Process plants need to shut off and throttle liquids in DN125 lines: weak acids, caustic cleaner, oils and solvents on the same pipework. They want a hand-operated wafer butterfly valve that sits between two pipe flanges and needs no loose gaskets. An operator must shut it quickly with one gloved hand, and it must stay where it is left, even in strong flow. Worn sealing parts must be replaceable in the plant's workshop. Some users later fit an actuator.

The maker is an iron-valve works. It will not buy progressive dies at this volume. One fitter builds each valve with hand tools and a 10 kN press.

| Item | Target or limit |
|---|---|
| Volume | 3,000 a year |
| Installed length | 56 mm (EN 558 series 20) |
| Pipe flanges | Eight M16 on 210 mm (PN16), or eight 3/4 in on 215.9 mm (Class 150); bores 125 to 142 mm |
| Pressure | 16 bar from either side; tests at 24 bar (shell) and 17.6 bar (shut) |
| Temperature | -20 to 120 °C |
| Duty | 20,000 closings under pressure |
| Free area when open | At least 55% of a 125 mm bore |
| Positions held | Shut, open and at least six between |
| Effort at mid-grip, full pressure | At most 350 N |
| Effort to release the handle, at its outer end | 15 to 50 N |
| Room for fingers above pipe lagging 240 mm across (flanges bare) | At least 40 mm |
| Reach from pipe axis | At most 250 mm up, 150 mm down |
| Handle reach from its turning axis | At most 275 mm |
| Mass | At most 8.5 kg |
| Actuator mounting | ISO 5211 F07, 14 mm square |

**Design reasoning**

**What the pressure does**

I start with the shut disc. At 16 bar on a bore of about 122 mm it carries 1.6 MPa × 11,750 mm² = 18.8 kN, from either side. That load sizes the stem, the bearings and the disc, and through friction it also sets much of the effort at the handle.

**A seat that takes every liquid**

A plain rubber liner is the simplest seat, but no one rubber suits the list: EPDM swells in oil, and the oil-resistant grades suffer in hot caustic or at 120 °C. Solid PTFE resists everything here, but it creeps and has little spring. So I split the work. A 1.2 mm PTFE facing touches the liquid, and about 4 mm of EPDM behind it pushes back. The disc is 123.3 mm across in a 122.5 mm seat, so the rim goes in 0.4 mm a side, a tenth of the rubber's thickness.

The facing flares over both ends to 149 mm and stands 1 mm proud of each iron face, which makes it its own gasket. On a 142 mm flange bore it overlaps by only 3.5 mm.

Moulding the rubber straight into the body would save a piece, but a worn seat would then scrap the iron. I mould facing and rubber into a phenolic backing ring, and the whole cartridge presses in and out. The ring is 156.1 mm outside in a 156 mm pocket, both held to about ±0.03 mm, so it is tight at both limits of the fit. A loose ring would carry the shell test alone: 2.4 MPa × 133 / (2 × 11.5) = 14 MPa of hoop tension, about three times that at its stem holes, and phenolic breaks from 40 MPa.

**Stem and disc**

Two stub stems would leave the middle of the disc thin, but the lower one has to enter from below and needs its own seal. One through stem lets me keep the bottom bore blind. Bushes stand just outside the seat. From the middle of a bush to the end of the disc's hub is 29 mm, so the stem sees 9.4 kN × 29 mm = 273 N m. On 19.01 mm diameter that is 405 MPa, and 445 MPa at the seat test. A 16 mm stem would see 680 MPa. I use 420 stainless bar bought quenched and tempered, with a yield of 600 MPa. The bushes carry 9.4 kN / (19 × 19) = 26 MPa, too much for plain PTFE, so I buy PTFE-lined bronze ones.

The disc is investment cast in duplex stainless, which forms the rib and lens in one piece and leaves only the rim, hub ends and holes to machine. A taper pin, 8 × 40 mm, joins it to the stem and knocks out for a seat change. At the pin hole the moment is about 510 N m. In cast 316 a round 30 mm rib would yield there. I make the rib 30 mm wide and 38 mm deep at the middle, falling to about 31 mm at the hub ends, which brings the stress to nearly 200 MPa if the stem takes no share. Cast 316 yields from about 205, and the seat test adds a tenth, so there a 316 disc would depend on the stem's share. A deeper rib would cost flow: this one blocks about 36 × 119 mm. A disc that bends lets acid through to whoever works downstream, and the trade keeps about 1.5 on yield. I therefore cast it in duplex stainless, which costs more and is harder to ream but yields from about 420 MPa, 1.9 times the stress at the seat test. That leaves the stem as the tightest spot, with about 1.5 on yield at 16 bar and 1.35 at the seat test.

The flat hub ends press 0.4 mm into flats in the seat and form the first stem seal at every angle. Seat holes of 18.4 mm grip the stem as the second. An O-ring between two PTFE bushes in the neck is the third. Pressure reaching it pushes outward with 1.6 MPa × 491 mm² = 785 N. A stem circlip, a washer and a circlip in the body hold that, even with the handle off.

**Body**

The body is cast iron, sand cast and parted across the pipe. Four ears with slots 21 × 28 mm take both bolt patterns, with 1 mm round the 3/4 in bolts. On bare M16 bolts the valve could sink about 5 mm, more than the facing's overlap on the widest flange bores, and a fitter's care alone is too little against a spray of hot caustic. So each slot holds an oblong EPDM sleeve, moulded 0.5 mm larger than the slot in length and width, with a 17.5 mm bore that closes to about 17 in place. With 0.5 mm round the bolt and 1 mm in the flange holes, the valve sinks about 1.5 mm, or 2 mm if the slots are cast 1 mm too large. The sleeves are 36 mm long, so between the flanges they cannot slip out of their ears. For 3/4 in bolts the fitter pulls them out; with about 1.5 mm in those flange holes, the valve can then sink about 3 mm. The top face is at 190 mm. The F07 flange there has two extra holes for the handle's plate.

**Holding and moving the handle**

A gearbox would cut the effort but takes many turns to shut. For a lever I estimate the torque at 16 bar and friction 0.1: rim 23 N/mm × 387 mm × 0.1 × 39 mm = 35 N m, bushes 18.8 kN × 0.1 × 9.5 mm = 18 N m, hub ends about 4. I rate it at 60 N m. The lever reaches 246 mm and its grip centres on 190 mm, which gives 316 N. A lever 60 mm shorter would need about 460 N.

A trigger under the grip lifts against a spring and drops its nose out of a notched plate. The flanks are square, so flow torque cannot cam the nose out. At 56.5 mm radius the nose carries 1,060 N on about 2 × 2.5 mm, or 210 MPa. I therefore case harden the trigger, and harden and temper the plate. Steps of 5° are impossible here, since the pitch would be 4.8 mm and the notches are 6 mm wide. Steps of 10° leave teeth 3.5 mm wide at the root and give ten positions. Two tabs bent up from the plate stop the lever half a degree past shut and open, so no stop sits in the liquid.

The lever is ductile iron, sand cast with its hollow side down so that it draws from the sand. The plate and the trigger's blank are laser cut, which needs no progressive die; the trigger is then pressed to a channel.

**Building it**

The lower bush is set in from inside the ring and pressed down to its shoulder, then the upper one goes down the neck. The seat cartridge is pressed in, at an estimated 3 kN and 8 at most. The disc goes in open, with its bore in line with the stem holes, then the stem from above. Disc and stem are taper reamed together and pinned. Bush, O-ring and bush follow, then circlip, washer and circlip. Lead-ins of 18.4° on stem and gland keep the O-ring from being cut. The notch plate is bolted on. Spring and trigger are riveted into the lever, which drops on the square and is held by an M8 bolt with a lock nut. Last, the four sleeves are pushed into the ears.

**Against the brief**

- Volume: the processes suit 3,000 a year; not costed.
- Liquids: PTFE and duplex stainless resist them, but oil that passes the first two stem seals would swell the EPDM O-ring, so that ring needs a perfluoroelastomer (FFKM) grade that stays elastic at -20 °C.
- Installed length: met, 56 mm between iron faces.
- Pipe flanges: both patterns fit. On M16 bolts the facing keeps at least 1.5 mm of overlap on the widest bores; on 3/4 in, slots cast 1 mm too large leave it none, so this stays open until the flare is wider.
- Pressure and temperature: to be tested. The body's hoop stress is low, about 22 MPa at 24 bar. The rims of the pin holes in disc and stem should yield locally on first loading. In the cold the backing ring shrinks more than the iron and can lose its grip, so it then carries part of the pressure; the stress at its stem holes must be worked out before release.
- Duty: to be tested. I estimate about 50,000 cycles before a crack starts at the pin hole.
- Free area: met, 61%.
- Positions: met, eight between shut and open. Holding in strong flow isn't shown: its torque must be worked out against the nose's 60 N m.
- Effort at mid-grip: 316 N at the rated torque; to be tested, since friction decides it.
- Release effort: not shown; the sums give 17 to 46 N against 15 to 50. A spring 30 mm long when free would press with 23 N at 63 mm from the pivot, which is only 12 N at the trigger's end, 122 mm out. This one is 32 mm long: at 5.1 N/mm it gives 33 N, so 17 N at the trigger's end. It rises to about 46 N, inside the upper limit as long as no torque presses the nose against its notch. That is close to the limit, so the spring's tolerance and the pivot's friction must be added to the sum, and the effort must be measured on the first springs.
- Finger room: met, 50 mm under the trigger's lowest point. The short neck has a cost: 50 mm of lagging over the flanges as well could foul the trigger.
- Reach: met, 222 mm up, 130 mm down and 246 mm along the handle.
- Mass: met, 7.7 kg.
- Actuator: met, with the 14 mm square ending 30 mm above the flange, so the actuator's socket must be that deep.
- Seal replacement: the seat presses out once pin, stem and disc are free; the gland's bushes and O-ring need an internal puller that hooks under the lower bush, which is still to be tried.

Two smaller doubts remain. Stem play in the bushes can fall to 0.005 mm at the limits of their fits, so what is left at 120 °C must be calculated. A very hard grip, which I estimate at 230 N, would start to bend the trigger, which needs thicker sheet or deeper walls.

design.py (build123d, millimetres) builds the pieces and their assembly, and ends with product, the parts list, where each made piece names the folder of its shop programs. Its other words: bodies: what moves as one, the first standing still; joins: how the copies of a body hold; joints: a tree, each at 0 in the pose drawn; after: joints that move first; holds_by: the pair that keeps a setting, or hand, or load; flexible: thin and springy; stops: copies that meet at the end of a range; springs: their two ends; order: each copy with the way it comes from, and how far; show: about six seconds of the product at work; stands: false if it is held, hung or bolted down; mounted: what a wall, door or bench holds; set: formed after fitting; in_place: wound, tied or threaded where it sits; yearly: how many are made in a year; spec: the ratings, loads, sizes and flows of such a product; turn: leaves its place by turning; tolerances: datums, sizes and fits that matter, by piece.

FILE: design.py
"""DN125 PN16 wafer butterfly valve with a PTFE-faced cartridge seat and a squeeze lever."""
from math import cos, radians, tan

from build123d import *


# Body: the pipe runs along y, the stem along z
FACE_TO_FACE = 56  # EN 558 series 20
TOP, BOTTOM = 190, 130  # from the pipe's axis; a short neck
RING_D, BAND_D, POCKET_D = 175, 183, 156
BOLT_CIRCLE, BOLT_COUNT = 210, 8  # EN 1092 PN16 pipe flange, M16 bolts
SLOT_L, SLOT_W, EAR_R, EAR_OUT, EAR_BLEND, WEB_END = 28, 21, 23, 107, 10, 119
BOLT_SLEEVE_GRIP, BOLT_SLEEVE_BORE, BOLT_SLEEVE_L = 0.5, 17.5, 36  # centres the valve on M16 bolts; too long to leave its ear between the flanges
NECK_D, BOSS_D, BOSS_CHAMFER, FLANGE_D, FLANGE_T = 43, 38, 5, 90, 15
BODY_PADS = [(48, 47, 113), (26, 41, -118)]  # on neck and boss: width, thickness, end
SIDE_PAD_R, SIDE_PAD_ANGLE = 93.5, 34
MOUNT_CIRCLE, MOUNT_HOLE, RECESS_D, RECESS_H = 70, 9, 55, 3  # ISO 5211 F07
WEB_T, COLLAR_D, POCKET_LEAD = 15, 52, 1
GLAND_BORE, NECK_BORE, BEARING_SEAT, SUMP_BORE, BORE_END, BORE_LEAD = 25, 23, 22.23, 20, 104, 1  # the stem bore's steps from the top
DRAFT, BLEND, EDGE, CORNER_R = 2, 3, 2, 1
STOCK, FLANGE_STOCK, FLANGE_SLOPE, DRILL_POINT = 2.5, 2, 5, 118

# Seat cartridge
SEAT_BORE, MOUTH_D, FLARE_D = 122.5, 127, 149
SEAT_W, CUSHION_W, FACING_T, MOUTH_R, LIP_GRIP, LIP_RELIEF = 58, 57, 1.2, 3, 0.6, 1
HUB_FLATS, HUB_FLAT_W, SEAT_HOLE, SLEEVE_D = 118.2, 32, 18.4, 147
BACKING_ID, BACKING_W, BACKING_HOLE = 133, 46, 22
BACKING_GRIP, BACKING_LEAD, BACKING_CHAMFER, BACKING_STOCK = 0.1, 1.5, 0.5, 0.4  # pressed in, so that the iron bears the line's pressure

# Disc, stem and bearings
DISC_D, RIB_W, RIB_BLEND, PIN_Z = 123.3, 30, 4, 28
RIB_DEPTH, RIB_END_DEPTH, RIB_REACH = 38, 30.2, 65  # deepest where the bending is greatest, nearly round at the hub ends
DISC_H, DISC_T, RIM_T, RIM_R, RIM_EDGE, DISC_BORE, RIM_STOCK, DISC_STOCK = 119, 12, 5.5, 2.5, 1.5, 19.05, 0.6, 1
PIN_D, PIN_L, PIN_TAPER = 8, 40, 1 / 50  # ISO 2339 taper pin, large end to the front
PIN_GRIP, PIN_CROWN, PIN_LEAD_D = 0.02, 1, 10.5
STEM_D, BEARING_BORE, BEARING_L, BEARING_GRIP = 19.01, 19.07, 19.05, 0.06  # wrapped bush 3/4 x 7/8 x 3/4 in: shaft 18.997 to 19.027, fitted bore 19.032 to 19.114
STEM_END, STEM_OUT, STEM_LEAD, STEM_CHAMFER, MARK_W, MARK_DEPTH = 101, 30, 3, 1, 2, 1
SQUARE, SQUARE_PLAY = 14, 0.1  # ISO 5211 F07 square drive

# Gland, under the spigot recess
BUSH_BORE, BUSH_GRIP, BUSH_L, BUSH_CHAMFER = 19.2, 0.1, 12, 0.5
O_RING_ID, O_RING_CORD, O_RING_ROOM = 19, 3.5, 5
GLAND_LEAD, LEAD_R = 3, 3  # the O-ring's lead-ins to ISO 3601-2: length in the gland, rounding on the stem
CLIP_T, GROOVE_W, CLIP_GAP, CLIP_MARGIN, END_PLAY = 1.2, 1.3, 6, 2.5, 0.2
CLIP_BORE, BORE_GROOVE_D, BORE_CLIP_ID = 30, 31.4, 25.4  # DIN 472 circlip 30 x 1.2
STEM_GROOVE_D, STEM_CLIP_OD = 18, 23  # DIN 471 circlip 19 x 1.2
THRUST_ID, THRUST_OD, THRUST_T = 20, 28, 2  # DIN 988 support washer

# Notch plate: z from the top flange
PLATE_T, PLATE_R, TEETH_R, TAB_X, TAB_H = 3, 51, 59, 46.5, 15
NOTCHES, NOTCH_STEP, NOTCH_W, NOTCH_ROOT, PLATE_HOLE = 10, 10, 6, 54.5, 20
TAB_W, TAB_BEND, TAB_RELIEF, OVERRUN = 14, 5, 3, 0.5  # the stops lie half a degree past the end notches
TICK_R, TICK_L, TICK_W, TICK_DEPTH = 23, 6, 0.2, 0.3

# Lever: x along it, z from the top flange
LEVER_L, LEVER_TOP, POINTER_L, HUB_D, HUB_FOOT_D, HUB_BOLT_Z = 246, 32, 23, 34, 29, 18
HUB_Z = PLATE_T  # the hub stands on the notch plate and covers its hole
LEVER_BACK = [(LEVER_L + 1, 27.5), (40, LEVER_TOP), (-POINTER_L - 1, 31.5)]
LEVER_BELLY = [(-POINTER_L - 1, 23), (-15, 16.5), (-14.7, 10.5), (19.5, 10.5), (25, 18.5), (30, 18.5), (37, 10), (90, 10),
               (98, 6.5), (120, 6.5), (134, 16), (230, 12.5), (LEVER_L + 1, 15)]
FLARE_X, PADS_X, PAD_L, PAD_SLOPE = (53, 64), (68, 109), 21, 40
LEVER_W, WAIST_W, PAD_W, POINTER_W, PLAN_R, SPOT_Y, SPOT_D = 32, 19, 35, 8, 10, 15.5, 16
CHANNEL_X, CHANNEL_W, CHANNEL_TOP, RIBS_X, RIB_T, COAT_ROOM = (64, 240), 23, 23.5, (74, 194), 6, 0.1
GUIDE_X, GUIDE_RAMP, GUIDE_PLAY, GUIDE_STOCK, GUIDE_TOP = (86, 122), 4, 0.3, 1.5, 23  # milled lands that guide the trigger
LEVER_PARTING, LEVER_DRAFT, HUB_STOCK = 24, 1.5, 1.5

# Trigger and spring, in the lever's frame
PIVOT_X, PIVOT_Z, PIVOT_HOLE, RIVET_D, CURL_D, HOLLOW_D = 108, 14, 5.2, 5, 8, 3.5
RIVET_L, RIVET_HEAD_D, RIVET_HEAD_H, HOLLOW_L = 38, 9.5, 1.5, 2
NOSE_X, SHOULDER_X, SHOULDER_TOP, TOE, KNEE, TAIL_ANGLE, TAIL_X = 55.5, 60, 5.5, (63, -1), (112, 4.5), 12, 230
TRIGGER_WEB = [(TOE, 12), ((83, 6), 40), (KNEE, 120)]  # corners of the underside, with their radii
TRIGGER_RIM = [(TAIL_X, -12.5), (206, -3), (131, 14), (113, 21.6), (102, 21.6), (92, 15), (76, 15), (SHOULDER_X, SHOULDER_TOP)]
TRIGGER_W, TRIGGER_T, TRIGGER_BEND, TRIGGER_HOLE, SQUEEZE = 21, 2.5, 2, 5.4, 10
NOSE_W, NOSE_ROOT_R, NOSE_RISE = 5.5, 2.5, 12
SPRING_D, WIRE_D, SPRING_AT = 14, 1.5, 57
SPRING_L, SPRING_FREE, SPRING_COILS = 25.5, 32, 5
PIP_D, PIP_L, PIP_TAPER, DIMPLE_R, DIMPLE_H = 8, 6, 15, 8, 2

# M8 fasteners
BOLT_D, BOLT_AF, HEAD_H, NUT_H, PLATE_BOLT_L = 8, 13, 5.3, 6.8, 30
HUB_BOLT_L, LOCK_NUT_H = 16, 4
WASHER_D, LOCK_WASHER_D, WASHER_BORE, WASHER_T, LOCK_WASHER_T = 16, 14.8, 8.4, 1.6, 2

TRAVEL, OPENING = (NOTCHES - 1) * NOTCH_STEP, NOTCH_STEP
STOPS = [-OPENING - OVERRUN, TRAVEL - OPENING + OVERRUN]
BACKING_OD, BEARING_Z = POCKET_D + BACKING_GRIP, POCKET_D / 2 + BORE_LEAD
BORE_GROOVE_DEPTH = RECESS_H + CLIP_MARGIN + GROOVE_W  # depths under the top flange, to the lower flank
STEM_GROOVE_DEPTH = BORE_GROOVE_DEPTH + END_PLAY + THRUST_T + GROOVE_W
GLAND_TOP = STEM_GROOVE_DEPTH + END_PLAY
GLAND_DEPTH = GLAND_TOP + 2 * BUSH_L + O_RING_ROOM
STEM_BORES = [(GLAND_BORE, TOP - GLAND_DEPTH), (NECK_BORE, BEARING_Z + BEARING_L), (BEARING_SEAT, -BEARING_Z - BEARING_L), (SUMP_BORE, -BORE_END)]  # diameter, z of its end
EAR_ANGLES = [side + way * 180 / BOLT_COUNT for side in (90, 270) for way in (-1, 1)]
PLATE_BOLTS = PolarLocations(MOUNT_CIRCLE / 2, 2, rotate=False).locations  # for the notch plate, between the four holes of ISO 5211
FLANGE_HOLES = PLATE_BOLTS + PolarLocations(MOUNT_CIRCLE / 2, 4, 45).locations
TAB_Y = WAIST_W / 2 - (LEVER_PARTING - TAB_H) * tan(radians(LEVER_DRAFT)) + (TAB_X + PLATE_T) * tan(radians(OVERRUN))
TAB_ROOT = TAB_X - TAB_BEND
SPRING_SEAT = Pos(KNEE[0], 0, KNEE[1]) * Rot(0, TAIL_ANGLE, 0) * Pos(SPRING_AT, 0, TRIGGER_T + COAT_ROOM)
SEAT_SLOPE = (MOUTH_D - HUB_FLATS) / (SEAT_W - HUB_FLAT_W)
UP, DOWN = (Align.CENTER, Align.CENTER, Align.MIN), (Align.CENTER, Align.CENTER, Align.MAX)


def mirrored(points):
    """A half section followed by its mirror image about y = 0."""
    return points + [(x, -y) for x, y in reversed(points) if y]


def nearest(shapes, *point):
    return shapes.sort_by_distance(point)[0]


def across(x, z):
    """The place of a cross hole along y."""
    return Locations(Plane.XZ.shift_origin((x, 0, z)))


def drafted(outline, height, angle, edge=0):
    """The outline raised to both sides of its plane, leaning in by angle, with rounded edges."""
    parting = Plane(outline.face())
    with BuildPart() as block:
        extrude(outline, height)
        draft(block.faces().filter_by(parting, reverse=True), parting, angle)
        if edge:
            fillet(block.faces().sort_by(Axis(parting.origin, parting.z_dir))[-1].edges(), edge)
        mirror(about=parting)
    return block.part


def body_casting():
    """The body as it leaves the sand, parted at y = 0, with stock on what is machined."""
    half, slope = FACE_TO_FACE / 2 + STOCK, tan(radians(FLANGE_SLOPE))
    under, over, tip = TOP - FLANGE_T - FLANGE_STOCK, TOP + FLANGE_STOCK, BOSS_D / 2 - BOSS_CHAMFER
    # Four ears and two side pads on a band round the ring
    with BuildSketch(Plane.XZ) as web:
        for angle in EAR_ANGLES:
            with PolarLocations(EAR_OUT - EAR_R, 1, angle):
                SlotCenterToCenter(2 * EAR_R, 2 * EAR_R)
        Rectangle(2 * EAR_OUT * cos(radians(EAR_ANGLES[0])), 2 * WEB_END)
        fillet([v for v in web.vertices() if abs(abs(v.Y) - WEB_END) < 0.01], EAR_BLEND)
        for side in (0, 180):
            arc = Edge.make_circle(SIDE_PAD_R - EAR_BLEND, start_angle=side - SIDE_PAD_ANGLE / 2, end_angle=side + SIDE_PAD_ANGLE / 2)
            SlotArc(arc, 2 * EAR_BLEND)
        Circle(BAND_D / 2)
        fillet([v for v in web.vertices() if abs(Vector(v).length - BAND_D / 2) < 0.01], EAR_BLEND)
    # Bottom boss, neck and top flange, with their flat pads
    with BuildPart() as column:
        with BuildSketch(Plane.XZ) as section:
            Polygon((0, -BOTTOM), (tip, tip * slope - BOTTOM), (BOSS_D / 2, tip * slope + BOSS_CHAMFER - BOTTOM), (BOSS_D / 2, 0),
                    (NECK_D / 2, 0), (NECK_D / 2, under - (FLANGE_D - NECK_D) / 2 * slope), (FLANGE_D / 2, under),
                    (FLANGE_D / 2, over), (0, over + FLANGE_D / 2 * slope), align=None)
            fillet(nearest(section.vertices(), NECK_D / 2, under), BLEND)
        revolve(axis=Axis.Z)
        for width, thick, end in BODY_PADS:
            with BuildSketch(Plane.XZ, mode=Mode.PRIVATE) as pad, Locations((0, end / 2)):
                RectangleRounded(width, abs(end), 2 * BLEND)
            add(drafted(pad.sketch, thick / 2, DRAFT, BLEND))
    with BuildPart() as body:
        add(drafted(web.sketch, WEB_T / 2, DRAFT, EDGE))
        add(column)
        fillet(body.edges(Select.NEW), BLEND)
        # Ring
        with BuildSketch() as ring:
            Polygon(*mirrored([(0, -half), (RING_D / 2 - half * tan(radians(DRAFT)), -half), (RING_D / 2, 0)]), align=None)
            fillet(ring.vertices().group_by(Axis.X)[1], BLEND)
        revolve(axis=Axis.Y)
        fillet(body.edges(Select.NEW), EDGE)
        # Cast bore and bolt slots, widening toward both faces
        with BuildSketch(Plane.XZ, mode=Mode.PRIVATE) as holes:
            Circle(POCKET_D / 2 - STOCK - half * tan(radians(DRAFT)))
            for angle in EAR_ANGLES:
                with PolarLocations(BOLT_CIRCLE / 2, 1, angle):
                    SlotOverall(SLOT_L, SLOT_W)
        add([drafted(hole, half, -DRAFT) for hole in holes.sketch.faces()], mode=Mode.SUBTRACT)
    return body.part


def make_body():
    with BuildPart() as body:
        add(body_casting())
        # Faces and seat pocket
        face, pocket = FACE_TO_FACE / 2, POCKET_D / 2
        with BuildSketch():
            Polygon(*mirrored([(0, -face - 2 * STOCK), (BAND_D / 2, -face - 2 * STOCK), (BAND_D / 2, -face),
                               (pocket + POCKET_LEAD, -face), (pocket, POCKET_LEAD - face)]), align=None)
        revolve(axis=Axis.Y, mode=Mode.SUBTRACT)
        # Top flange, faced on both sides
        split(bisect_by=Plane.XY.offset(TOP), keep=Keep.BOTTOM)
        with BuildSketch(Plane.XY.offset(TOP - FLANGE_T)):
            Circle(FLANGE_D)
            Circle(COLLAR_D / 2, mode=Mode.SUBTRACT)
        extrude(amount=-3 * STOCK, mode=Mode.SUBTRACT)
        with Locations((0, 0, TOP)):
            Hole(RECESS_D / 2, RECESS_H)
            with Locations(FLANGE_HOLES):
                Hole(MOUNT_HOLE / 2, FLANGE_T)
            # Room for the stem's retainer, with its circlip groove
            Hole(CLIP_BORE / 2, GLAND_TOP)
            with Locations((0, 0, -BORE_GROOVE_DEPTH)):
                Cylinder(BORE_GROOVE_D / 2, GROOVE_W, align=UP, mode=Mode.SUBTRACT)
        # Blind stem bore: gland, neck, and two bush seats of which the lower ends in a shoulder
        for d, end in STEM_BORES:
            with Locations((0, 0, end)):
                Cylinder(d / 2, TOP - end, align=UP, mode=Mode.SUBTRACT)
                Cone(0, d / 2, d / 2 / tan(radians(DRILL_POINT / 2)), align=DOWN, mode=Mode.SUBTRACT)
        # Lead-ins for the O-ring and the lower bush
        with Locations((0, 0, TOP - GLAND_TOP)):
            Cone(GLAND_BORE / 2, GLAND_BORE / 2 + BORE_LEAD, GLAND_LEAD, align=DOWN, mode=Mode.SUBTRACT)
        with Locations((0, 0, BORE_LEAD - pocket)):
            Cone(0, BEARING_SEAT / 2 + 2 * BORE_LEAD, BEARING_SEAT / 2 + 2 * BORE_LEAD, align=DOWN, mode=Mode.SUBTRACT)
    return body.part


def make_bolt_sleeve():
    """Rubber that fills an ear's slot round an M16 bolt; it comes out for 3/4 in bolts."""
    with BuildPart() as sleeve:
        with BuildSketch():
            SlotOverall(SLOT_L + BOLT_SLEEVE_GRIP, SLOT_W + BOLT_SLEEVE_GRIP)
            Circle(BOLT_SLEEVE_BORE / 2, mode=Mode.SUBTRACT)
        extrude(amount=BOLT_SLEEVE_L / 2, both=True)
    return sleeve.part


def waterway(skin):
    """The seat's bore and the room before its flares, enlarged by skin."""
    face, mouth = SEAT_W / 2 - skin, MOUTH_D / 2 + skin * (1 - SEAT_SLOPE)
    with BuildPart() as room:
        with BuildSketch() as section:
            Polygon(*mirrored([(0, SEAT_W), (FLARE_D / 2, SEAT_W), (FLARE_D / 2, face), (mouth, face), (mouth - face * SEAT_SLOPE, 0)]), align=None)
            fillet([nearest(section.vertices(), *p) for p in mirrored([(mouth, face)])], MOUTH_R - skin)
        revolve(axis=Axis.Y)
        # Sealing band, leaving a flat for each end of the disc's hub
        with BuildSketch(Plane.XZ):
            Circle(SEAT_BORE / 2 + skin)
            Rectangle(FLARE_D, HUB_FLATS + 2 * skin, mode=Mode.INTERSECT)
        extrude(amount=SEAT_W / 2, both=True)
    return room.part


def make_seat_facing():
    """An even skin: a sleeve that is flared over both faces once it lies in the backing ring."""
    with BuildPart() as facing:
        add(waterway(FACING_T))
        add(waterway(0), mode=Mode.SUBTRACT)
        Hole(SEAT_HOLE / 2, POCKET_D)
    return facing.part


def backing_section():
    lean = BACKING_W / 2 * tan(radians(DRAFT / 2))
    with BuildSketch() as section:
        Polygon(*mirrored([(BACKING_OD / 2, BACKING_W / 2 - BACKING_LEAD), (BACKING_OD / 2 - BACKING_CHAMFER, BACKING_W / 2),
                           (BACKING_ID / 2 + lean, BACKING_W / 2), (BACKING_ID / 2, 0)]), align=None)
        fillet([v for v in section.vertices() if v.Y and v.X < BACKING_ID / 2 + EDGE], EDGE)
    return section.sketch


def make_backing_ring():
    with BuildPart() as ring:
        revolve(backing_section(), Axis.Y)
        Hole(BACKING_HOLE / 2, POCKET_D)
    return ring.part


def cushion_outline():
    """The room that rubber, facing and waterway share. A relieved lip on each side of the backing ring grips the body."""
    lip, root = (POCKET_D + LIP_GRIP) / 2, POCKET_D / 2 - LIP_RELIEF
    with BuildPart() as outline:
        with BuildSketch() as section:
            Polygon(*mirrored([(0, CUSHION_W / 2), (lip, CUSHION_W / 2), (lip, BACKING_W / 2 + LIP_RELIEF), (root, BACKING_W / 2)]), align=None)
            fillet([nearest(section.vertices(), *p) for p in mirrored([(lip, CUSHION_W / 2)])], CORNER_R)
        revolve(axis=Axis.Y)
    return outline.part


def make_seat_cushion():
    with BuildPart() as cushion:
        add(cushion_outline())
        add([waterway(FACING_T), make_backing_ring()], mode=Mode.SUBTRACT)
        # Rubber lines the ring's holes and grips the stem
        Hole(SEAT_HOLE / 2, POCKET_D)
        with Locations((0, 0, POCKET_D / 2), (0, 0, -POCKET_D / 2)):
            Hole(BACKING_HOLE / 2, (POCKET_D - SLEEVE_D) / 2)
    return cushion.part


def disc_casting():
    """A lens with a rib for the stem, with stock on rim and hub ends."""
    with BuildPart() as disc:
        with BuildSketch() as lens:
            Polygon(*mirrored([(0, -DISC_T / 2), (DISC_D / 2 + RIM_STOCK, -RIM_T / 2)]), align=None)
            fillet(lens.vertices().group_by(Axis.X)[-1], RIM_R)
        revolve(axis=Axis.Y)
        for z, depth in ((-RIB_REACH, RIB_END_DEPTH), (0, RIB_DEPTH), (RIB_REACH, RIB_END_DEPTH)):
            with BuildSketch(Plane.XY.offset(z)):
                SlotOverall(depth, RIB_W, rotation=90)
        loft()
        fillet(disc.edges(Select.NEW), RIB_BLEND)
        Box(2 * DISC_D, DISC_D, DISC_H + 2 * DISC_STOCK, mode=Mode.INTERSECT)
    return disc.part


def pin_radius(y):
    """Of the taper hole through disc and stem, which widens toward the front."""
    return (PIN_D - PIN_GRIP + (PIN_L / 2 - y) * PIN_TAPER) / 2


def make_disc():
    with BuildPart() as disc:
        add(disc_casting())
        # Spherical sealing land, rounded off on both sides
        Sphere(DISC_D / 2, mode=Mode.INTERSECT)
        land = disc.faces().filter_by(GeomType.SPHERE).edges().filter_by(Plane.XY, reverse=True)
        fillet([e for e in land if abs(e.center().Y) > 1], RIM_EDGE)
        Box(2 * DISC_D, DISC_D, DISC_H, mode=Mode.INTERSECT)
        Hole(DISC_BORE / 2)
        with across(0, PIN_Z):
            Cone(pin_radius(PIN_L / 2), pin_radius(-PIN_L / 2), PIN_L, mode=Mode.SUBTRACT)
    return disc.part


def make_stem():
    r, shoulder, top = STEM_D / 2, TOP - RECESS_H, TOP + STEM_OUT
    with BuildPart() as stem:
        # A lead-in at each end, and a rounded one that takes the O-ring from the square onto the shank
        with BuildSketch(Plane.XZ) as section:
            Polygon((0, -STEM_END), (r - STEM_CHAMFER, -STEM_END), (r, STEM_LEAD - STEM_END),
                    (r, shoulder - STEM_LEAD), (r - STEM_CHAMFER, shoulder), (r, shoulder + STEM_LEAD),
                    (r, top - STEM_LEAD), (r - STEM_CHAMFER, top), (0, top), align=None)
            fillet(nearest(section.vertices(), r, shoulder - STEM_LEAD), LEAD_R)
            with Locations((STEM_GROOVE_D / 2, TOP - STEM_GROOVE_DEPTH)):
                Rectangle(r, GROOVE_W, align=Align.MIN, mode=Mode.SUBTRACT)
        revolve(axis=Axis.Z)
        # The square runs down to the floor of the spigot recess
        with BuildSketch(Plane.XY.offset(shoulder)):
            Circle(STEM_D)
            Rectangle(SQUARE - SQUARE_PLAY, SQUARE - SQUARE_PLAY, mode=Mode.SUBTRACT)
        extrude(amount=STEM_OUT + RECESS_H, mode=Mode.SUBTRACT)
        # A groove in the end shows how the disc stands
        with Locations((0, 0, top)):
            Box(STEM_D, MARK_W, MARK_DEPTH, align=DOWN, mode=Mode.SUBTRACT)
        # Taper hole, countersunk so that it passes the seat without cutting it
        with across(0, PIN_Z):
            Cone(pin_radius(PIN_L / 2), pin_radius(-PIN_L / 2), PIN_L, mode=Mode.SUBTRACT)
            with Locations(Pos(0, 0, r), Rot(180, 0, 0) * Pos(0, 0, r)):
                Cone(0, PIN_LEAD_D / 2, PIN_LEAD_D / 2, align=DOWN, mode=Mode.SUBTRACT)
    return stem.part


def make_disc_pin():
    with BuildPart() as pin:
        Cone(PIN_D / 2, (PIN_D + PIN_L * PIN_TAPER) / 2, PIN_L)
        fillet(pin.edges().filter_by(GeomType.CIRCLE), PIN_CROWN)
    return pin.part


def make_short_bush():
    with BuildPart() as bush:
        add(tube(GLAND_BORE + BUSH_GRIP, BUSH_BORE, BUSH_L))
        chamfer(bush.edges().group_by(Axis.Z)[-1], BUSH_CHAMFER)
    return bush.part

def make_long_bush():
    with BuildPart() as bush:
        add(tube(BEARING_SEAT + BEARING_GRIP, BEARING_BORE, BEARING_L))
        chamfer(bush.edges().filter_by(GeomType.CIRCLE), BUSH_CHAMFER)
    return bush.part


def make_circlip(outside, bore):
    with BuildPart() as clip:
        add(tube(outside, bore, CLIP_T))
        with Locations((outside / 2, 0)):
            Box(outside, CLIP_GAP, 3 * CLIP_T, mode=Mode.SUBTRACT)
    return clip.part

def plate_outline(tab_end):
    """The notch plate seen from above, with its two tabs reaching to tab_end."""
    first = -TAB_Y + TAB_RELIEF
    with BuildSketch() as plate:
        # The half that holds the shut end, mirrored about the middle of the travel
        with BuildSketch():
            Circle(TEETH_R)
            Polygon((0, 0), (0, first), (2 * TEETH_R, first), (2 * TEETH_R, 2 * TEETH_R), align=None, mode=Mode.INTERSECT)
        Circle(PLATE_R)
        with Locations((TAB_ROOT, first)):
            Rectangle(TEETH_R, TEETH_R, align=(Align.MIN, Align.MAX), mode=Mode.SUBTRACT)
            Circle(TAB_RELIEF / 2, align=(Align.CENTER, Align.MAX), mode=Mode.SUBTRACT)
        with Locations((0, -TAB_Y)):
            Rectangle(tab_end, TAB_W, align=(Align.MIN, Align.MAX))
        with PolarLocations(NOTCH_ROOT, NOTCHES, 0, TRAVEL, endpoint=True):
            Rectangle(TEETH_R, NOTCH_W, align=(Align.MIN, Align.CENTER), mode=Mode.SUBTRACT)
        middle = Plane.XZ.rotated((0, 0, TRAVEL / 2))
        split(bisect_by=middle)
        mirror(about=middle)
        fillet([v for v in plate.vertices() if Vector(v).length > NOTCH_ROOT and min(v.X, v.Y) > -TAB_Y + 1], CORNER_R)
        Circle(PLATE_HOLE / 2, mode=Mode.SUBTRACT)
        with Locations(PLATE_BOLTS):
            Circle(MOUNT_HOLE / 2, mode=Mode.SUBTRACT)
    return plate.sketch


def make_notch_plate():
    with BuildPart() as plate:
        extrude(plate_outline(TAB_ROOT), PLATE_T)
        # Stop tabs for shut and open
        with BuildSketch(Plane.XZ.offset(TAB_Y)):
            with Locations((TAB_ROOT, TAB_H)):
                SlotOverall(2 * TAB_H, 2 * (TAB_BEND + PLATE_T), rotation=90)
                SlotOverall(2 * (TAB_H - PLATE_T), 2 * TAB_BEND, rotation=90, mode=Mode.SUBTRACT)
                Rectangle(TAB_H, TAB_H, align=(Align.MIN, Align.MAX), mode=Mode.INTERSECT)
        tab = extrude(amount=TAB_W)
        mirror(tab, Plane.XZ.rotated((0, 0, TRAVEL / 2)))
        # Scale under the lever's pointer
        with BuildSketch(Plane.XY.offset(PLATE_T)), PolarLocations(TICK_R, NOTCHES, 180, TRAVEL, endpoint=True):
            Rectangle(TICK_L, TICK_W)
        extrude(amount=-TICK_DEPTH, mode=Mode.SUBTRACT)
    return plate.part


def trigger_side():
    """The line to which the trigger's walls and nose are trimmed, seen from the side."""
    with BuildSketch() as side:
        Polygon((NOSE_X, SHOULDER_TOP), (NOSE_X, -LEVER_TOP), (TAIL_X - 4, -LEVER_TOP), *TRIGGER_RIM, align=None)
        fillet([nearest(side.vertices(), *p) for p in TRIGGER_RIM[:-1]], 2 * TRIGGER_T)
    return side.sketch


def trough(inset):
    """The room inside the trigger's outer skin, or inset from it, open upward."""
    start, end = NOSE_X - TRIGGER_W, TAIL_X + TRIGGER_W
    nose = (start, TOE[1] + (TOE[0] - start) * tan(radians(NOSE_RISE)))
    tail = (end, KNEE[1] - (end - KNEE[0]) * tan(radians(TAIL_ANGLE)))
    with BuildPart() as room:
        with BuildSketch(Plane.XZ) as side:
            Polygon((start, 2 * LEVER_TOP), nose, *(p for p, _ in TRIGGER_WEB), tail, (end, 2 * LEVER_TOP), align=None)
            for corner, radius in TRIGGER_WEB:
                fillet(nearest(side.vertices(), *corner), radius)
            if inset:
                offset(amount=-inset, kind=Kind.INTERSECTION)
        extrude(amount=TRIGGER_W / 2 - inset, both=True)
        web = [e for e in room.edges().filter_by(Axis.Y, reverse=True) if SHOULDER_X < e.center().X < TAIL_X and e.center().Z < LEVER_TOP]
        fillet(web, TRIGGER_BEND + TRIGGER_T - inset)
        # Dimple that locates the spring
        with Locations(SPRING_SEAT * Pos(0, 0, DIMPLE_H - DIMPLE_R)):
            Sphere(DIMPLE_R - TRIGGER_T + inset, mode=Mode.SUBTRACT)
    return room.part


def make_trigger():
    with BuildPart() as trigger:
        add(trough(0))
        add(trough(TRIGGER_T), mode=Mode.SUBTRACT)
        extrude(Plane.XZ * trigger_side(), TRIGGER_W, both=True, mode=Mode.INTERSECT)
        # The web runs on as a short, straight nose that lies level with the notch plate
        with BuildSketch(), Locations((SHOULDER_X - TRIGGER_W / 2, 0)), GridLocations(0, TRIGGER_W + NOSE_W, 1, 2):
            RectangleRounded(TRIGGER_W, TRIGGER_W, NOSE_ROOT_R)
        extrude(amount=LEVER_TOP, both=True, mode=Mode.SUBTRACT)
        with across(PIVOT_X, PIVOT_Z):
            Hole(TRIGGER_HOLE / 2)
    return trigger.part


def lever_channel():
    """The hollow under the lever, with two lands that guide the trigger, two ribs that end its swing and a pip for the spring."""
    wall, land = CHANNEL_W / 2 + (PIVOT_Z - HUB_Z) * tan(radians(LEVER_DRAFT)), (TRIGGER_W + GUIDE_PLAY) / 2 - GUIDE_STOCK
    pip_lean = PIP_L * tan(radians(PIP_TAPER))
    with BuildSketch(Plane.XY.offset(HUB_Z)) as mouth:
        Polygon(*mirrored([(CHANNEL_X[1], wall), (GUIDE_X[1] + GUIDE_RAMP, wall), (GUIDE_X[1], land),
                           (GUIDE_X[0], land), (GUIDE_X[0] - GUIDE_RAMP, wall), (CHANNEL_X[0], wall)]), align=None)
        fillet(mouth.vertices(), PLAN_R / 2)
    trigger = offset(trigger_side(), COAT_ROOM)
    with BuildSketch(Plane.XZ) as side:
        Rectangle(LEVER_L, CHANNEL_TOP, align=Align.MIN)
        for x, swing in zip(RIBS_X, (0, SQUEEZE)):
            with BuildSketch(mode=Mode.SUBTRACT):
                with Locations((x, CHANNEL_TOP)):
                    Trapezoid(RIB_T, CHANNEL_TOP - HUB_Z, 90 - DRAFT, rotation=180, align=(Align.CENTER, Align.MIN))
                add(trigger.rotate(Axis((PIVOT_X, PIVOT_Z), (0, 0, 1)), swing), mode=Mode.SUBTRACT)
        fillet(side.vertices().group_by(Axis.Y)[-1], BLEND)
    with BuildPart() as pip:
        Cone(SPRING_D / 2 + WIRE_D, SPRING_D / 2 + WIRE_D + pip_lean, PIP_L, align=UP)
        Cone(PIP_D / 2 - pip_lean, PIP_D / 2, PIP_L, align=DOWN)
        fillet(nearest(pip.edges().filter_by(GeomType.CIRCLE), 0, 0, 0), EDGE)
    with BuildPart() as channel:
        add(drafted(mouth.sketch, CHANNEL_TOP - HUB_Z, LEVER_DRAFT, EDGE))
        extrude(side.sketch, LEVER_W, both=True, mode=Mode.INTERSECT)
        add(SPRING_SEAT * Pos(0, 0, SPRING_L) * pip.part, mode=Mode.SUBTRACT)
    return channel.part


def lever_casting():
    """Pointer, hub, waist and grip, with stock under the hub."""
    parting, foot = Plane.XY.offset(LEVER_PARTING), LEVER_PARTING - HUB_Z + HUB_STOCK
    with BuildSketch(parting) as plan:
        Polygon(*mirrored([(LEVER_L, LEVER_W / 2), (FLARE_X[1], LEVER_W / 2), (FLARE_X[0], WAIST_W / 2),
                           (0, WAIST_W / 2), (-POINTER_L, POINTER_W / 2)]), align=None)
        Circle(HUB_D / 2)
        fillet([v for v in plan.vertices() if v.X > 0], PLAN_R)
        fillet([v for v in plan.vertices() if v.X < -HUB_D / 4], POINTER_W / 2)
    with BuildSketch(Plane.XZ) as side:
        with BuildLine():
            Polyline(LEVER_BACK[-1], *LEVER_BELLY, LEVER_BACK[0])
            ThreePointArc(LEVER_BACK)
        make_face()
    with BuildPart() as lever:
        add(drafted(plan.sketch, LEVER_PARTING, LEVER_DRAFT))
        bounds = extrude(side.sketch, PAD_W, both=True, mode=Mode.PRIVATE)
        add(bounds, mode=Mode.INTERSECT)
        fillet(lever.faces().sort_by(Axis.Z)[-1].edges(), BLEND)
        # Raised pads on both cheeks, sloping off at the top
        for x in PADS_X:
            with BuildSketch(parting, mode=Mode.PRIVATE) as pad, Locations((x, 0)):
                RectangleRounded(PAD_L, PAD_W, PLAN_R / 2)
            extrude(pad.sketch, BLEND, taper=PAD_SLOPE)
            add(drafted(pad.sketch, LEVER_PARTING, LEVER_DRAFT).split(parting, Keep.BOTTOM))
        add(bounds, mode=Mode.INTERSECT)
        with Locations(parting):
            Cone(HUB_FOOT_D / 2 - foot * tan(radians(LEVER_DRAFT)), HUB_FOOT_D / 2, foot, align=DOWN)
        add(lever_channel(), mode=Mode.SUBTRACT)
    return lever.part


def make_lever():
    with BuildPart() as lever:
        add(lever_casting())
        split(bisect_by=Plane.XY.offset(HUB_Z))
        Box(SQUARE, SQUARE, 2 * LEVER_TOP, align=UP, mode=Mode.SUBTRACT)
        with BuildSketch(), Locations((sum(GUIDE_X) / 2, 0)):
            RectangleRounded(GUIDE_X[1] - GUIDE_X[0] + 4 * GUIDE_RAMP, TRIGGER_W + GUIDE_PLAY, PLAN_R / 2)
        extrude(amount=GUIDE_TOP, mode=Mode.SUBTRACT)
        with across(PIVOT_X, PIVOT_Z):
            Hole(PIVOT_HOLE / 2)
        with across(0, HUB_BOLT_Z):
            Cylinder(BOLT_D / 2, HUB_D, align=UP, mode=Mode.SUBTRACT)
            # Spot face for the lock nut
            with Locations((0, 0, SPOT_Y)):
                Cylinder(SPOT_D / 2, HUB_D, align=UP, mode=Mode.SUBTRACT)
    return lever.part


def tube(outside, bore, length):
    with BuildPart() as ring:
        Cylinder(outside / 2, length, align=UP)
        Hole(bore / 2)
    return ring.part


def make_spring():
    return tube(SPRING_D, SPRING_D - 2 * WIRE_D, SPRING_L)


def hexagon(height):
    with BuildPart() as head:
        with BuildSketch():
            RegularPolygon(BOLT_AF / 2, 6, major_radius=False)
        extrude(amount=height)
        with BuildPart(mode=Mode.INTERSECT) as blank:
            Cylinder(0.6 * BOLT_AF, height, align=UP)
            chamfer(blank.edges().filter_by(GeomType.CIRCLE), CORNER_R)
    return head.part


def make_bolt(length):
    with BuildPart() as bolt:
        Cylinder(BOLT_D / 2, length, align=DOWN)
        chamfer(bolt.edges().sort_by(Axis.Z)[0], 0.6)
        add(hexagon(HEAD_H))
    return bolt.part


def make_nut(height):
    with BuildPart() as nut:
        add(hexagon(height))
        Hole(BOLT_D / 2)
    return nut.part


def make_rivet():
    """Semi-tubular, as set: the hollow end is rolled over, which leaves the shank straight."""
    with BuildPart() as rivet:
        Cylinder(RIVET_D / 2, PAD_W, align=DOWN)
        Cylinder(CURL_D / 2, RIVET_HEAD_H, align=UP)
        with Locations((0, 0, -PAD_W)):
            Cylinder(RIVET_HEAD_D / 2, RIVET_HEAD_H, align=DOWN)
        with Locations((0, 0, RIVET_HEAD_H)):
            Hole(HOLLOW_D / 2, RIVET_HEAD_H + HOLLOW_L)
        ends = rivet.edges().group_by(Axis.Z)
        fillet(ends[0] + ends[-1], CORNER_R)
    return rivet.part


def make_o_ring():
    with BuildPart() as ring:
        Torus((O_RING_ID + O_RING_CORD) / 2, O_RING_CORD / 2)
    return ring.part


PIPE = Pos(0, 0, BOTTOM)
FLANGE = PIPE * Pos(0, 0, TOP)
ROTOR = PIPE * Rot(0, 0, OPENING)
HANDLE = FLANGE * Rot(0, 0, OPENING)
FRONT = Rot(90, 0, 0)

if __name__ == "__main__":
    long_bush, short_bush, bolt_sleeve = make_long_bush(), make_short_bush(), make_bolt_sleeve()
    plate_bolt, nut = make_bolt(PLATE_BOLT_L), make_nut(NUT_H)
    washer, lock_washer = tube(WASHER_D, WASHER_BORE, WASHER_T), tube(LOCK_WASHER_D, WASHER_BORE, LOCK_WASHER_T)
    under = FLANGE * Pos(0, 0, -FLANGE_T - WASHER_T)
    assembly = Compound(children=[
        PIPE * make_body(),  # Body-1
        PIPE * make_seat_facing(),  # Seat facing-1
        PIPE * make_seat_cushion(),  # Seat cushion-1
        PIPE * make_backing_ring(),  # Backing ring-1
        *[PIPE * Rot(flip, 0, 0) * Pos(0, 0, BEARING_Z) * long_bush for flip in (0, 180)],  # Long bush
        *[FLANGE * Pos(0, 0, -depth) * Rot(180, 0, 0) * short_bush for depth in (GLAND_DEPTH - BUSH_L, GLAND_TOP)],  # Short bush
        FLANGE * Pos(0, 0, -(GLAND_TOP + GLAND_DEPTH) / 2) * make_o_ring(),  # O-ring-1
        HANDLE * Pos(0, 0, GROOVE_W - CLIP_T - STEM_GROOVE_DEPTH) * make_circlip(STEM_CLIP_OD, STEM_GROOVE_D),  # Stem circlip-1
        FLANGE * Pos(0, 0, GROOVE_W - STEM_GROOVE_DEPTH) * tube(THRUST_OD, THRUST_ID, THRUST_T),  # Thrust washer-1
        FLANGE * Pos(0, 0, -BORE_GROOVE_DEPTH) * make_circlip(BORE_GROOVE_D, BORE_CLIP_ID),  # Gland circlip-1
        ROTOR * make_disc(),  # Disc-1
        ROTOR * make_stem(),  # Stem-1
        ROTOR * Pos(0, 0, PIN_Z) * FRONT * make_disc_pin(),  # Disc pin-1
        FLANGE * make_notch_plate(),  # Notch plate-1
        *[FLANGE * at * Pos(0, 0, PLATE_T) * plate_bolt for at in PLATE_BOLTS],  # Plate bolt
        *[under * at * washer for at in PLATE_BOLTS],  # Washer
        *[under * at * Pos(0, 0, -LOCK_WASHER_T) * lock_washer for at in PLATE_BOLTS],  # Spring washer
        *[under * at * Pos(0, 0, -LOCK_WASHER_T - NUT_H) * nut for at in PLATE_BOLTS],  # Nut
        HANDLE * make_lever(),  # Lever-1
        HANDLE * Pos(0, -(SQUARE - SQUARE_PLAY) / 2 - HUB_BOLT_L, HUB_BOLT_Z) * FRONT * make_bolt(HUB_BOLT_L),  # Hub bolt-1
        HANDLE * Pos(0, -SPOT_Y, HUB_BOLT_Z) * FRONT * make_nut(LOCK_NUT_H),  # Lock nut-1
        HANDLE * make_trigger(),  # Trigger-1
        HANDLE * Pos(PIVOT_X, -PAD_W / 2, PIVOT_Z) * FRONT * make_rivet(),  # Rivet-1
        HANDLE * SPRING_SEAT * make_spring(),  # Spring-1
        *[PIPE * FRONT * Rot(0, 0, angle) * Pos(BOLT_CIRCLE / 2, 0, 0) * bolt_sleeve for angle in EAR_ANGLES],  # Bolt sleeve
    ])


def spot(place, *point):
    return list((place * Pos(*point)).position)


def way(place, *direction):
    return list((Rot(place.orientation) * Pos(*direction)).position)


product = {
    "name": "DN125 wafer butterfly valve with squeeze lever",
    "yearly": 3000,
    "pieces": {
        "Body": {"folder": "body", "material": "cast iron", "finish": "#2a50b4 paint"},
        "Seat facing": {"folder": "seat_facing", "material": "PTFE", "finish": "#ecebe4 plastic", "flexible": True, "set": True},
        "Seat cushion": {"folder": "seat_cushion", "material": "rubber EPDM", "finish": "black rubber"},
        "Backing ring": {"folder": "backing_ring", "material": "bakelite", "finish": "brown plastic"},
        "Short bush": {"folder": "short_bush", "material": "PTFE", "finish": "white plastic"},
        "Disc": {"folder": "disc", "material": "duplex stainless steel 1.4470", "finish": "stainless steel"},
        "Stem": {"folder": "stem", "material": "stainless steel 420", "finish": "stainless steel"},
        "Notch plate": {"folder": "notch_plate", "material": "steel C45", "finish": "zinc steel"},
        "Lever": {"folder": "lever", "material": "ductile iron", "finish": "black paint"},
        "Trigger": {"folder": "trigger", "material": "mild steel S235", "finish": "black paint"},
        "Spring": {"folder": "spring", "material": "spring steel", "finish": "blackened steel"},
        "Bolt sleeve": {"folder": "bolt_sleeve", "material": "rubber EPDM", "finish": "black rubber"},
        "O-ring": {"bought": f"ORING {O_RING_ID}x{O_RING_CORD}", "material": "rubber EPDM"},
        "Long bush": {"bought": "PTFE-lined wrapped bronze bush 3/4 x 7/8 x 3/4 in", "material": "phosphor bronze", "finish": "bronze", "grams": 16},
        "Disc pin": {"bought": f"taper pin ISO 2339 {PIN_D}x{PIN_L} A4", "material": "stainless steel 316", "finish": "stainless steel", "grams": 17},
        "Stem circlip": {"bought": f"circlip DIN 471 {STEM_D:.0f}x{CLIP_T}", "material": "stainless spring steel 301", "finish": "stainless steel", "grams": 1.2},
        "Thrust washer": {"bought": f"support washer DIN 988 S{THRUST_ID}x{THRUST_OD}x{THRUST_T}", "material": "stainless steel 304", "finish": "stainless steel", "grams": 4.7},
        "Gland circlip": {"bought": f"circlip DIN 472 {CLIP_BORE}x{CLIP_T}", "material": "stainless spring steel 301", "finish": "stainless steel", "grams": 2, "flexible": True},
        "Plate bolt": {"bought": f"ISO4017 M{BOLT_D}x{PLATE_BOLT_L}", "finish": "#a09858 zinc steel"},
        "Washer": {"bought": f"ISO7089 M{BOLT_D}", "finish": "#a09858 zinc steel"},
        "Spring washer": {"bought": f"spring lock washer DIN 127 B{BOLT_D}", "material": "spring steel", "finish": "#a09858 zinc steel", "grams": 1.5},
        "Nut": {"bought": f"ISO4032 M{BOLT_D}", "finish": "#a09858 zinc steel"},
        "Hub bolt": {"bought": f"ISO4017 M{BOLT_D}x{HUB_BOLT_L}", "finish": "zinc steel"},
        "Lock nut": {"bought": f"ISO4035 M{BOLT_D}", "finish": "zinc steel"},
        "Rivet": {"bought": f"semi-tubular rivet DIN 6791 {RIVET_D}x{RIVET_L}", "material": "cold-heading steel C10C", "finish": "blackened steel", "grams": 6, "set": True},
    },
    "bodies": {"body": ["Body-1"], "rotor": ["Disc-1", "Stem-1", "Disc pin-1", "Stem circlip-1", "Lever-1", "Hub bolt-1", "Lock nut-1", "Rivet-1", "Spring-1"], "trigger": ["Trigger-1"]},
    "joins": [["Seat cushion-1", "Seat facing-1", "overmould"], ["Seat cushion-1", "Backing ring-1", "overmould"], ["Seat cushion-1", "Body-1", "press"], ["Backing ring-1", "Body-1", "press"],
              *[[f"Bolt sleeve-{n}", "Body-1", "press"] for n in range(1, 5)],
              *[[f"{kind} bush-{n}", "Body-1", "press"] for kind in ("Long", "Short") for n in (1, 2)],
              ["Disc pin-1", "Disc-1", "press"], ["Disc pin-1", "Stem-1", "press"], ["Rivet-1", "Lever-1", "stake"],
              ["Stem circlip-1", "Stem-1", "snap"], ["Gland circlip-1", "Body-1", "snap"]],
    "joints": [
        {"name": "turn", "type": "hinge", "on": "body", "moves": "rotor", "at": spot(PIPE, 0, 0, 0), "axis": [0, 0, 1],
         "range": STOPS, "after": {"squeeze": SQUEEZE}, "holds_by": ["Trigger-1", "Notch plate-1"]},
        {"name": "squeeze", "type": "hinge", "on": "rotor", "moves": "trigger", "at": spot(HANDLE, PIVOT_X, 0, PIVOT_Z), "axis": way(HANDLE, 0, -1, 0), "range": [0, SQUEEZE]},
    ],
    "stops": [*[{"joint": "turn", "at": end, "between": ["Lever-1", "Notch plate-1"]} for end in STOPS],
              *[{"joint": "squeeze", "at": end, "between": ["Trigger-1", "Lever-1"]} for end in (0, SQUEEZE)]],
    "springs": [{"copy": "Spring-1", "from": ["trigger", spot(HANDLE * SPRING_SEAT, 0, 0, 0)], "to": ["rotor", spot(HANDLE * SPRING_SEAT, 0, 0, SPRING_L)]}],

    "order": [
        {"put": ["Body-1"]},
        {"put": ["Long bush-2"], "from": [0, 0, 1], "travel": 2 * BEARING_L},  # pressed to its shoulder by a drift through the neck
        {"put": ["Long bush-1"], "from": [0, 0, 1], "travel": TOP - BEARING_Z + 5},  # down the neck, until the drift's collar meets the flange
        {"group": "seat", "steps": [{"put": ["Backing ring-1"]},
                                    {"put": ["Seat facing-1"], "from": [0, -1, 0], "travel": 2 * SEAT_W},  # as a plain sleeve, then flared hot
                                    {"put": ["Seat cushion-1"], "in_place": "poured"}]},  # pressed and cured round both in the mould
        {"put": ["@seat"], "from": [0, -1, 0], "travel": SEAT_W + 5},
        {"put": ["Disc-1"], "turn": {"at": spot(PIPE, 0, 0, 0), "axis": [0, 0, 1], "angle": TRAVEL - OPENING}, "from": [0, -1, 0], "travel": DISC_D},
        {"put": ["Stem-1"], "from": [0, 0, 1], "travel": TOP + STEM_END + 5},
        {"put": ["Disc pin-1"], "from": way(ROTOR, 0, -1, 0), "travel": 2 * PIN_L},  # after one taper reamer has gone through disc and stem together
        *[{"put": [name], "from": [0, 0, 1], "travel": GLAND_DEPTH + STEM_OUT + 5}
          for name in ("Short bush-1", "O-ring-1", "Short bush-2", "Stem circlip-1", "Thrust washer-1", "Gland circlip-1", "Notch plate-1")],
        {"put": ["Plate bolt-1", "Plate bolt-2"], "from": [0, 0, 1], "travel": PLATE_BOLT_L + 5},
        *[{"put": [f"{name}-1", f"{name}-2"], "from": [0, 0, -1], "travel": 2 * NUT_H} for name in ("Washer", "Spring washer", "Nut")],
        {"group": "handle", "steps": [{"put": ["Lever-1"]}, {"put": ["Spring-1"], "from": way(HANDLE * SPRING_SEAT, 0, 0, -1), "travel": SPRING_L},
                                      {"put": ["Trigger-1"], "from": way(HANDLE * SPRING_SEAT, 0, 0, -1), "travel": SPRING_L},
                                      {"put": ["Rivet-1"], "from": way(HANDLE, 0, 1, 0), "travel": PAD_W + 5}]},
        {"put": ["@handle"], "from": [0, 0, 1], "travel": 2 * STEM_OUT},
        {"group": "hub bolt", "steps": [{"put": ["Hub bolt-1"]}, {"put": ["Lock nut-1"], "from": way(HANDLE, 0, 1, 0), "travel": HUB_BOLT_L}]},
        {"put": ["@hub bolt"], "from": way(HANDLE, 0, -1, 0), "travel": 2 * HUB_BOLT_L},
        *[{"put": [f"Bolt sleeve-{n}"], "from": [0, -1, 0], "travel": FACE_TO_FACE} for n in range(1, 5)],
    ],
    "show": [{"move": {"squeeze": SQUEEZE}, "seconds": 0.5}, {"move": {"turn": TRAVEL - OPENING}, "seconds": 1.8}, {"move": {"squeeze": 0}, "seconds": 0.5},
             {"move": {"squeeze": SQUEEZE}, "seconds": 0.7}, {"move": {"turn": -OPENING}, "seconds": 2}, {"move": {"squeeze": 0}, "seconds": 0.5}],
    "stands": False,
    "mounted": ["Body-1"],

    "tolerances": {"Body": {"features": [{"at": [POCKET_D / 2, 0, 0], "size": "JS8"}]},  # the seat cartridge is tight in its pocket at both limits
                   "Backing ring": {"features": [{"at": [BACKING_OD / 2, 0, 0], "size": "js8"}]}},
    "spec": {
        "grams": 7700,
        "mates": [["Body-1", f"PCD {BOLT_CIRCLE}"], ["Body-1", f"PCD {MOUNT_CIRCLE}"]],
        "loads": [{"in": "Body-1", "bar": 16}, {"on": "Disc-1", "newtons": 18800, "way": way(ROTOR, 0, 1, 0)}, {"joint": "turn", "newton_metres": 60}],
        "work": [{"drive": "turn", "by": "arm", "out": "turn", "travel": TRAVEL, "newtons": 60000}],
        "flows": [{"of": "water", "bar": 16, "in": spot(PIPE, DISC_D / 3, 2 - FACE_TO_FACE / 2, 0), "out": spot(PIPE, DISC_D / 3, FACE_TO_FACE / 2 - 2, 0),
                   "open": {"squeeze": SQUEEZE, "turn": TRAVEL - OPENING}, "shut": {"turn": -OPENING}, "bore": 42}],
    },
}
